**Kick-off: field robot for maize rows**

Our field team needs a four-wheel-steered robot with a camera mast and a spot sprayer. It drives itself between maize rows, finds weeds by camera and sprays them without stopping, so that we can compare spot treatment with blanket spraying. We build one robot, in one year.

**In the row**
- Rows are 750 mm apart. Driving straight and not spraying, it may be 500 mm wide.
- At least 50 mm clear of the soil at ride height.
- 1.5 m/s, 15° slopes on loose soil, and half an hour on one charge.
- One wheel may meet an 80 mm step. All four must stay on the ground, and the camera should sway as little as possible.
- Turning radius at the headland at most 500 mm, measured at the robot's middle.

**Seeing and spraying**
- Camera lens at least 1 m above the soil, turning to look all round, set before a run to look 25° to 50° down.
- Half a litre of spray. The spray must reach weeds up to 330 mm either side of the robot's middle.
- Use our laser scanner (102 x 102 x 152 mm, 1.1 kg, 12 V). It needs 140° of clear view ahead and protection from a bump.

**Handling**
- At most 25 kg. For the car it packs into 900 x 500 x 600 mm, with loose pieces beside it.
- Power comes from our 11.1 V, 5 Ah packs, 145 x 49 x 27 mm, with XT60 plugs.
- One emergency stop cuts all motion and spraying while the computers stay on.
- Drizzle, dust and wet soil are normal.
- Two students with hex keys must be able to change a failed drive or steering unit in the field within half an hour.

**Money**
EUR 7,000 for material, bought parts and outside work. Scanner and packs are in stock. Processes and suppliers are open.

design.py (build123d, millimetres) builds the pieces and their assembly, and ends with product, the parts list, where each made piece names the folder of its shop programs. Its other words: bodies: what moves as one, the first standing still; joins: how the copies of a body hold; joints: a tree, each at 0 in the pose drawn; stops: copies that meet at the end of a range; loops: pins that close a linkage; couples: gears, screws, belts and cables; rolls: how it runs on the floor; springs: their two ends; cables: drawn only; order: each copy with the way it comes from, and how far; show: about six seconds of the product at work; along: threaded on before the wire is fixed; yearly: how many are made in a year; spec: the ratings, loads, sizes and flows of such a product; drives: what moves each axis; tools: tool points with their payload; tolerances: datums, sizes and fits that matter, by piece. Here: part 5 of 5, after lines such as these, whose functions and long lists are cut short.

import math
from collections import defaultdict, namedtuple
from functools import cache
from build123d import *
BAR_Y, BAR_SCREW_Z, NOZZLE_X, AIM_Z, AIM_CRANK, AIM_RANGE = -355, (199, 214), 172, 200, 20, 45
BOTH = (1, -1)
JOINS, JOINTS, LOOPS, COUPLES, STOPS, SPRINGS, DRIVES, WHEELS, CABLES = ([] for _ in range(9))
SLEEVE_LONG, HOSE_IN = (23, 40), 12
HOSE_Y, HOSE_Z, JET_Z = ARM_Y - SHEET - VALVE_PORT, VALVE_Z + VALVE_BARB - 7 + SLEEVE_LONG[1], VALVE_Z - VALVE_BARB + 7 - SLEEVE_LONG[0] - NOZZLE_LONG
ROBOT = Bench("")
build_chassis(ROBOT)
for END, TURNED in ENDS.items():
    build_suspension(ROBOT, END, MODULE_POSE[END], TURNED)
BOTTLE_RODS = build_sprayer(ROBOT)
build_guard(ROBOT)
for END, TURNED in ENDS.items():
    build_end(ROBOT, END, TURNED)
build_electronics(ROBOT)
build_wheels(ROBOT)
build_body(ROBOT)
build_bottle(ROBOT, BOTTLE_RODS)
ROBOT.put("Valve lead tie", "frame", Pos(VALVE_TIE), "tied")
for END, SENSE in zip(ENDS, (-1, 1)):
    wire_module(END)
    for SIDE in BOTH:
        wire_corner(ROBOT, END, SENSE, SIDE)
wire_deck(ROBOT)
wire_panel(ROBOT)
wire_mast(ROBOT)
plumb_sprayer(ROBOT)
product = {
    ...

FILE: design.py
    # Rails. PACK: three 3S packs in parallel, changed as a set, 11.1 V, 15 Ah, 55 A at the peak; each on two 2.5 mm2 leads, XT60 plugs (30 A) and a 25 A fuse on the power board.
    # AUX: PACK through a 5 A fuse and the main switch (red pair from the panel), 4 A: the relays' coils, the scanner's regulated 12 V 15 W converter (9 to 36 V in),
    #   the computers' two 5 V 3 A converters (black leads, with CAN), and the grey bus leads (AUX, CAN; M8 plug) of the axle and IO boards, which make their own 5 V.
    # DRIVE: one for each module, PACK through its own 30 A stop relay, 17 A rated and 24 A at the peak (27 A with TOOL). The coils run from AUX through the stop button's
    #   NC contact, so either switch cuts every motor, servo and valve. Each module has a 25 A fuse, an XT60 plug, a twin 2.5 mm2 lead and two 16 A poles of its M12 socket
    #   for each core. On its axle board an H-bridge feeds the gear motor (15 A; held to 22 A by its measured current), and a 6 V 5 A converter the steering servo (3 A).
    #   The bridge's gate drivers run from DRIVE itself, so all four transistors are off when AUX is lost; both sides of a leg are switched, so no body diode freewheels.
    # TOOL: the rear DRIVE on a 5 A fuse, 3 A, a fifth core of the IO boards' bus leads.
    # Axle board inputs: motor encoder, motor current, steering angle sensor, rail voltage. Each IO board: its side's two sonars (I2C), two infrared rangers (analogue),
    #   valve (low-side switch on TOOL, pink lead), six lamps and buttons. Left one: pump (low-side switch on TOOL), compass (I2C), tilt sensor (serial), menu encoder.
    #   Right one: aim servo (TOOL, pulse), pan servo (TOOL, serial). The two are alike, so each has spare sockets.
    # Each axle and IO board has a TVS array on the CAN pair at its bus plug. On every board, sockets with unlike pin-outs differ in series (XH, PH, VH) or pole count.
    #   Power board: scanner XH 2, computers XH 4, bus leads XH 5 (a module's has no fifth core), main switch VH 2, stop button on the outer poles of a VH 3.
    # Camera, pan servo and compass share the 12-pole harness plug under the upper mast.
    "cables": CABLES,
    "order": ROBOT.steps,
    "show": [
        {"move": {"roll": 400, "pan": 50, "aim": 40}, "seconds": 1.4},
        {"move": {"rear steering": 40, "front steering": -40, "pan": -50, "aim": -40}, "seconds": 1.1},
        {"move": {"rear steering": -40, "front steering": 40, "pan": 150, "aim": 0}, "seconds": 1.3},
        {"move": {"rear steering": 0, "front steering": 0, "pan": 0}, "seconds": 1},
        {"move": {"roll": 900}, "seconds": 1.4},
    ],
    "spec": {
        "grams": 20000,
        "volts": 11.1,
        "run_hours": 0.5,
        # from the hose's end to the jet, with the valve open
        "flows": [{"of": "water", "bar": 1.5, "bore": 0.9, "in": [s * NOZZLE_X, HOSE_Y, HOSE_Z - HOSE_IN - 2], "out": [s * NOZZLE_X, HOSE_Y, JET_Z + 1]} for s in BOTH],
    },
}
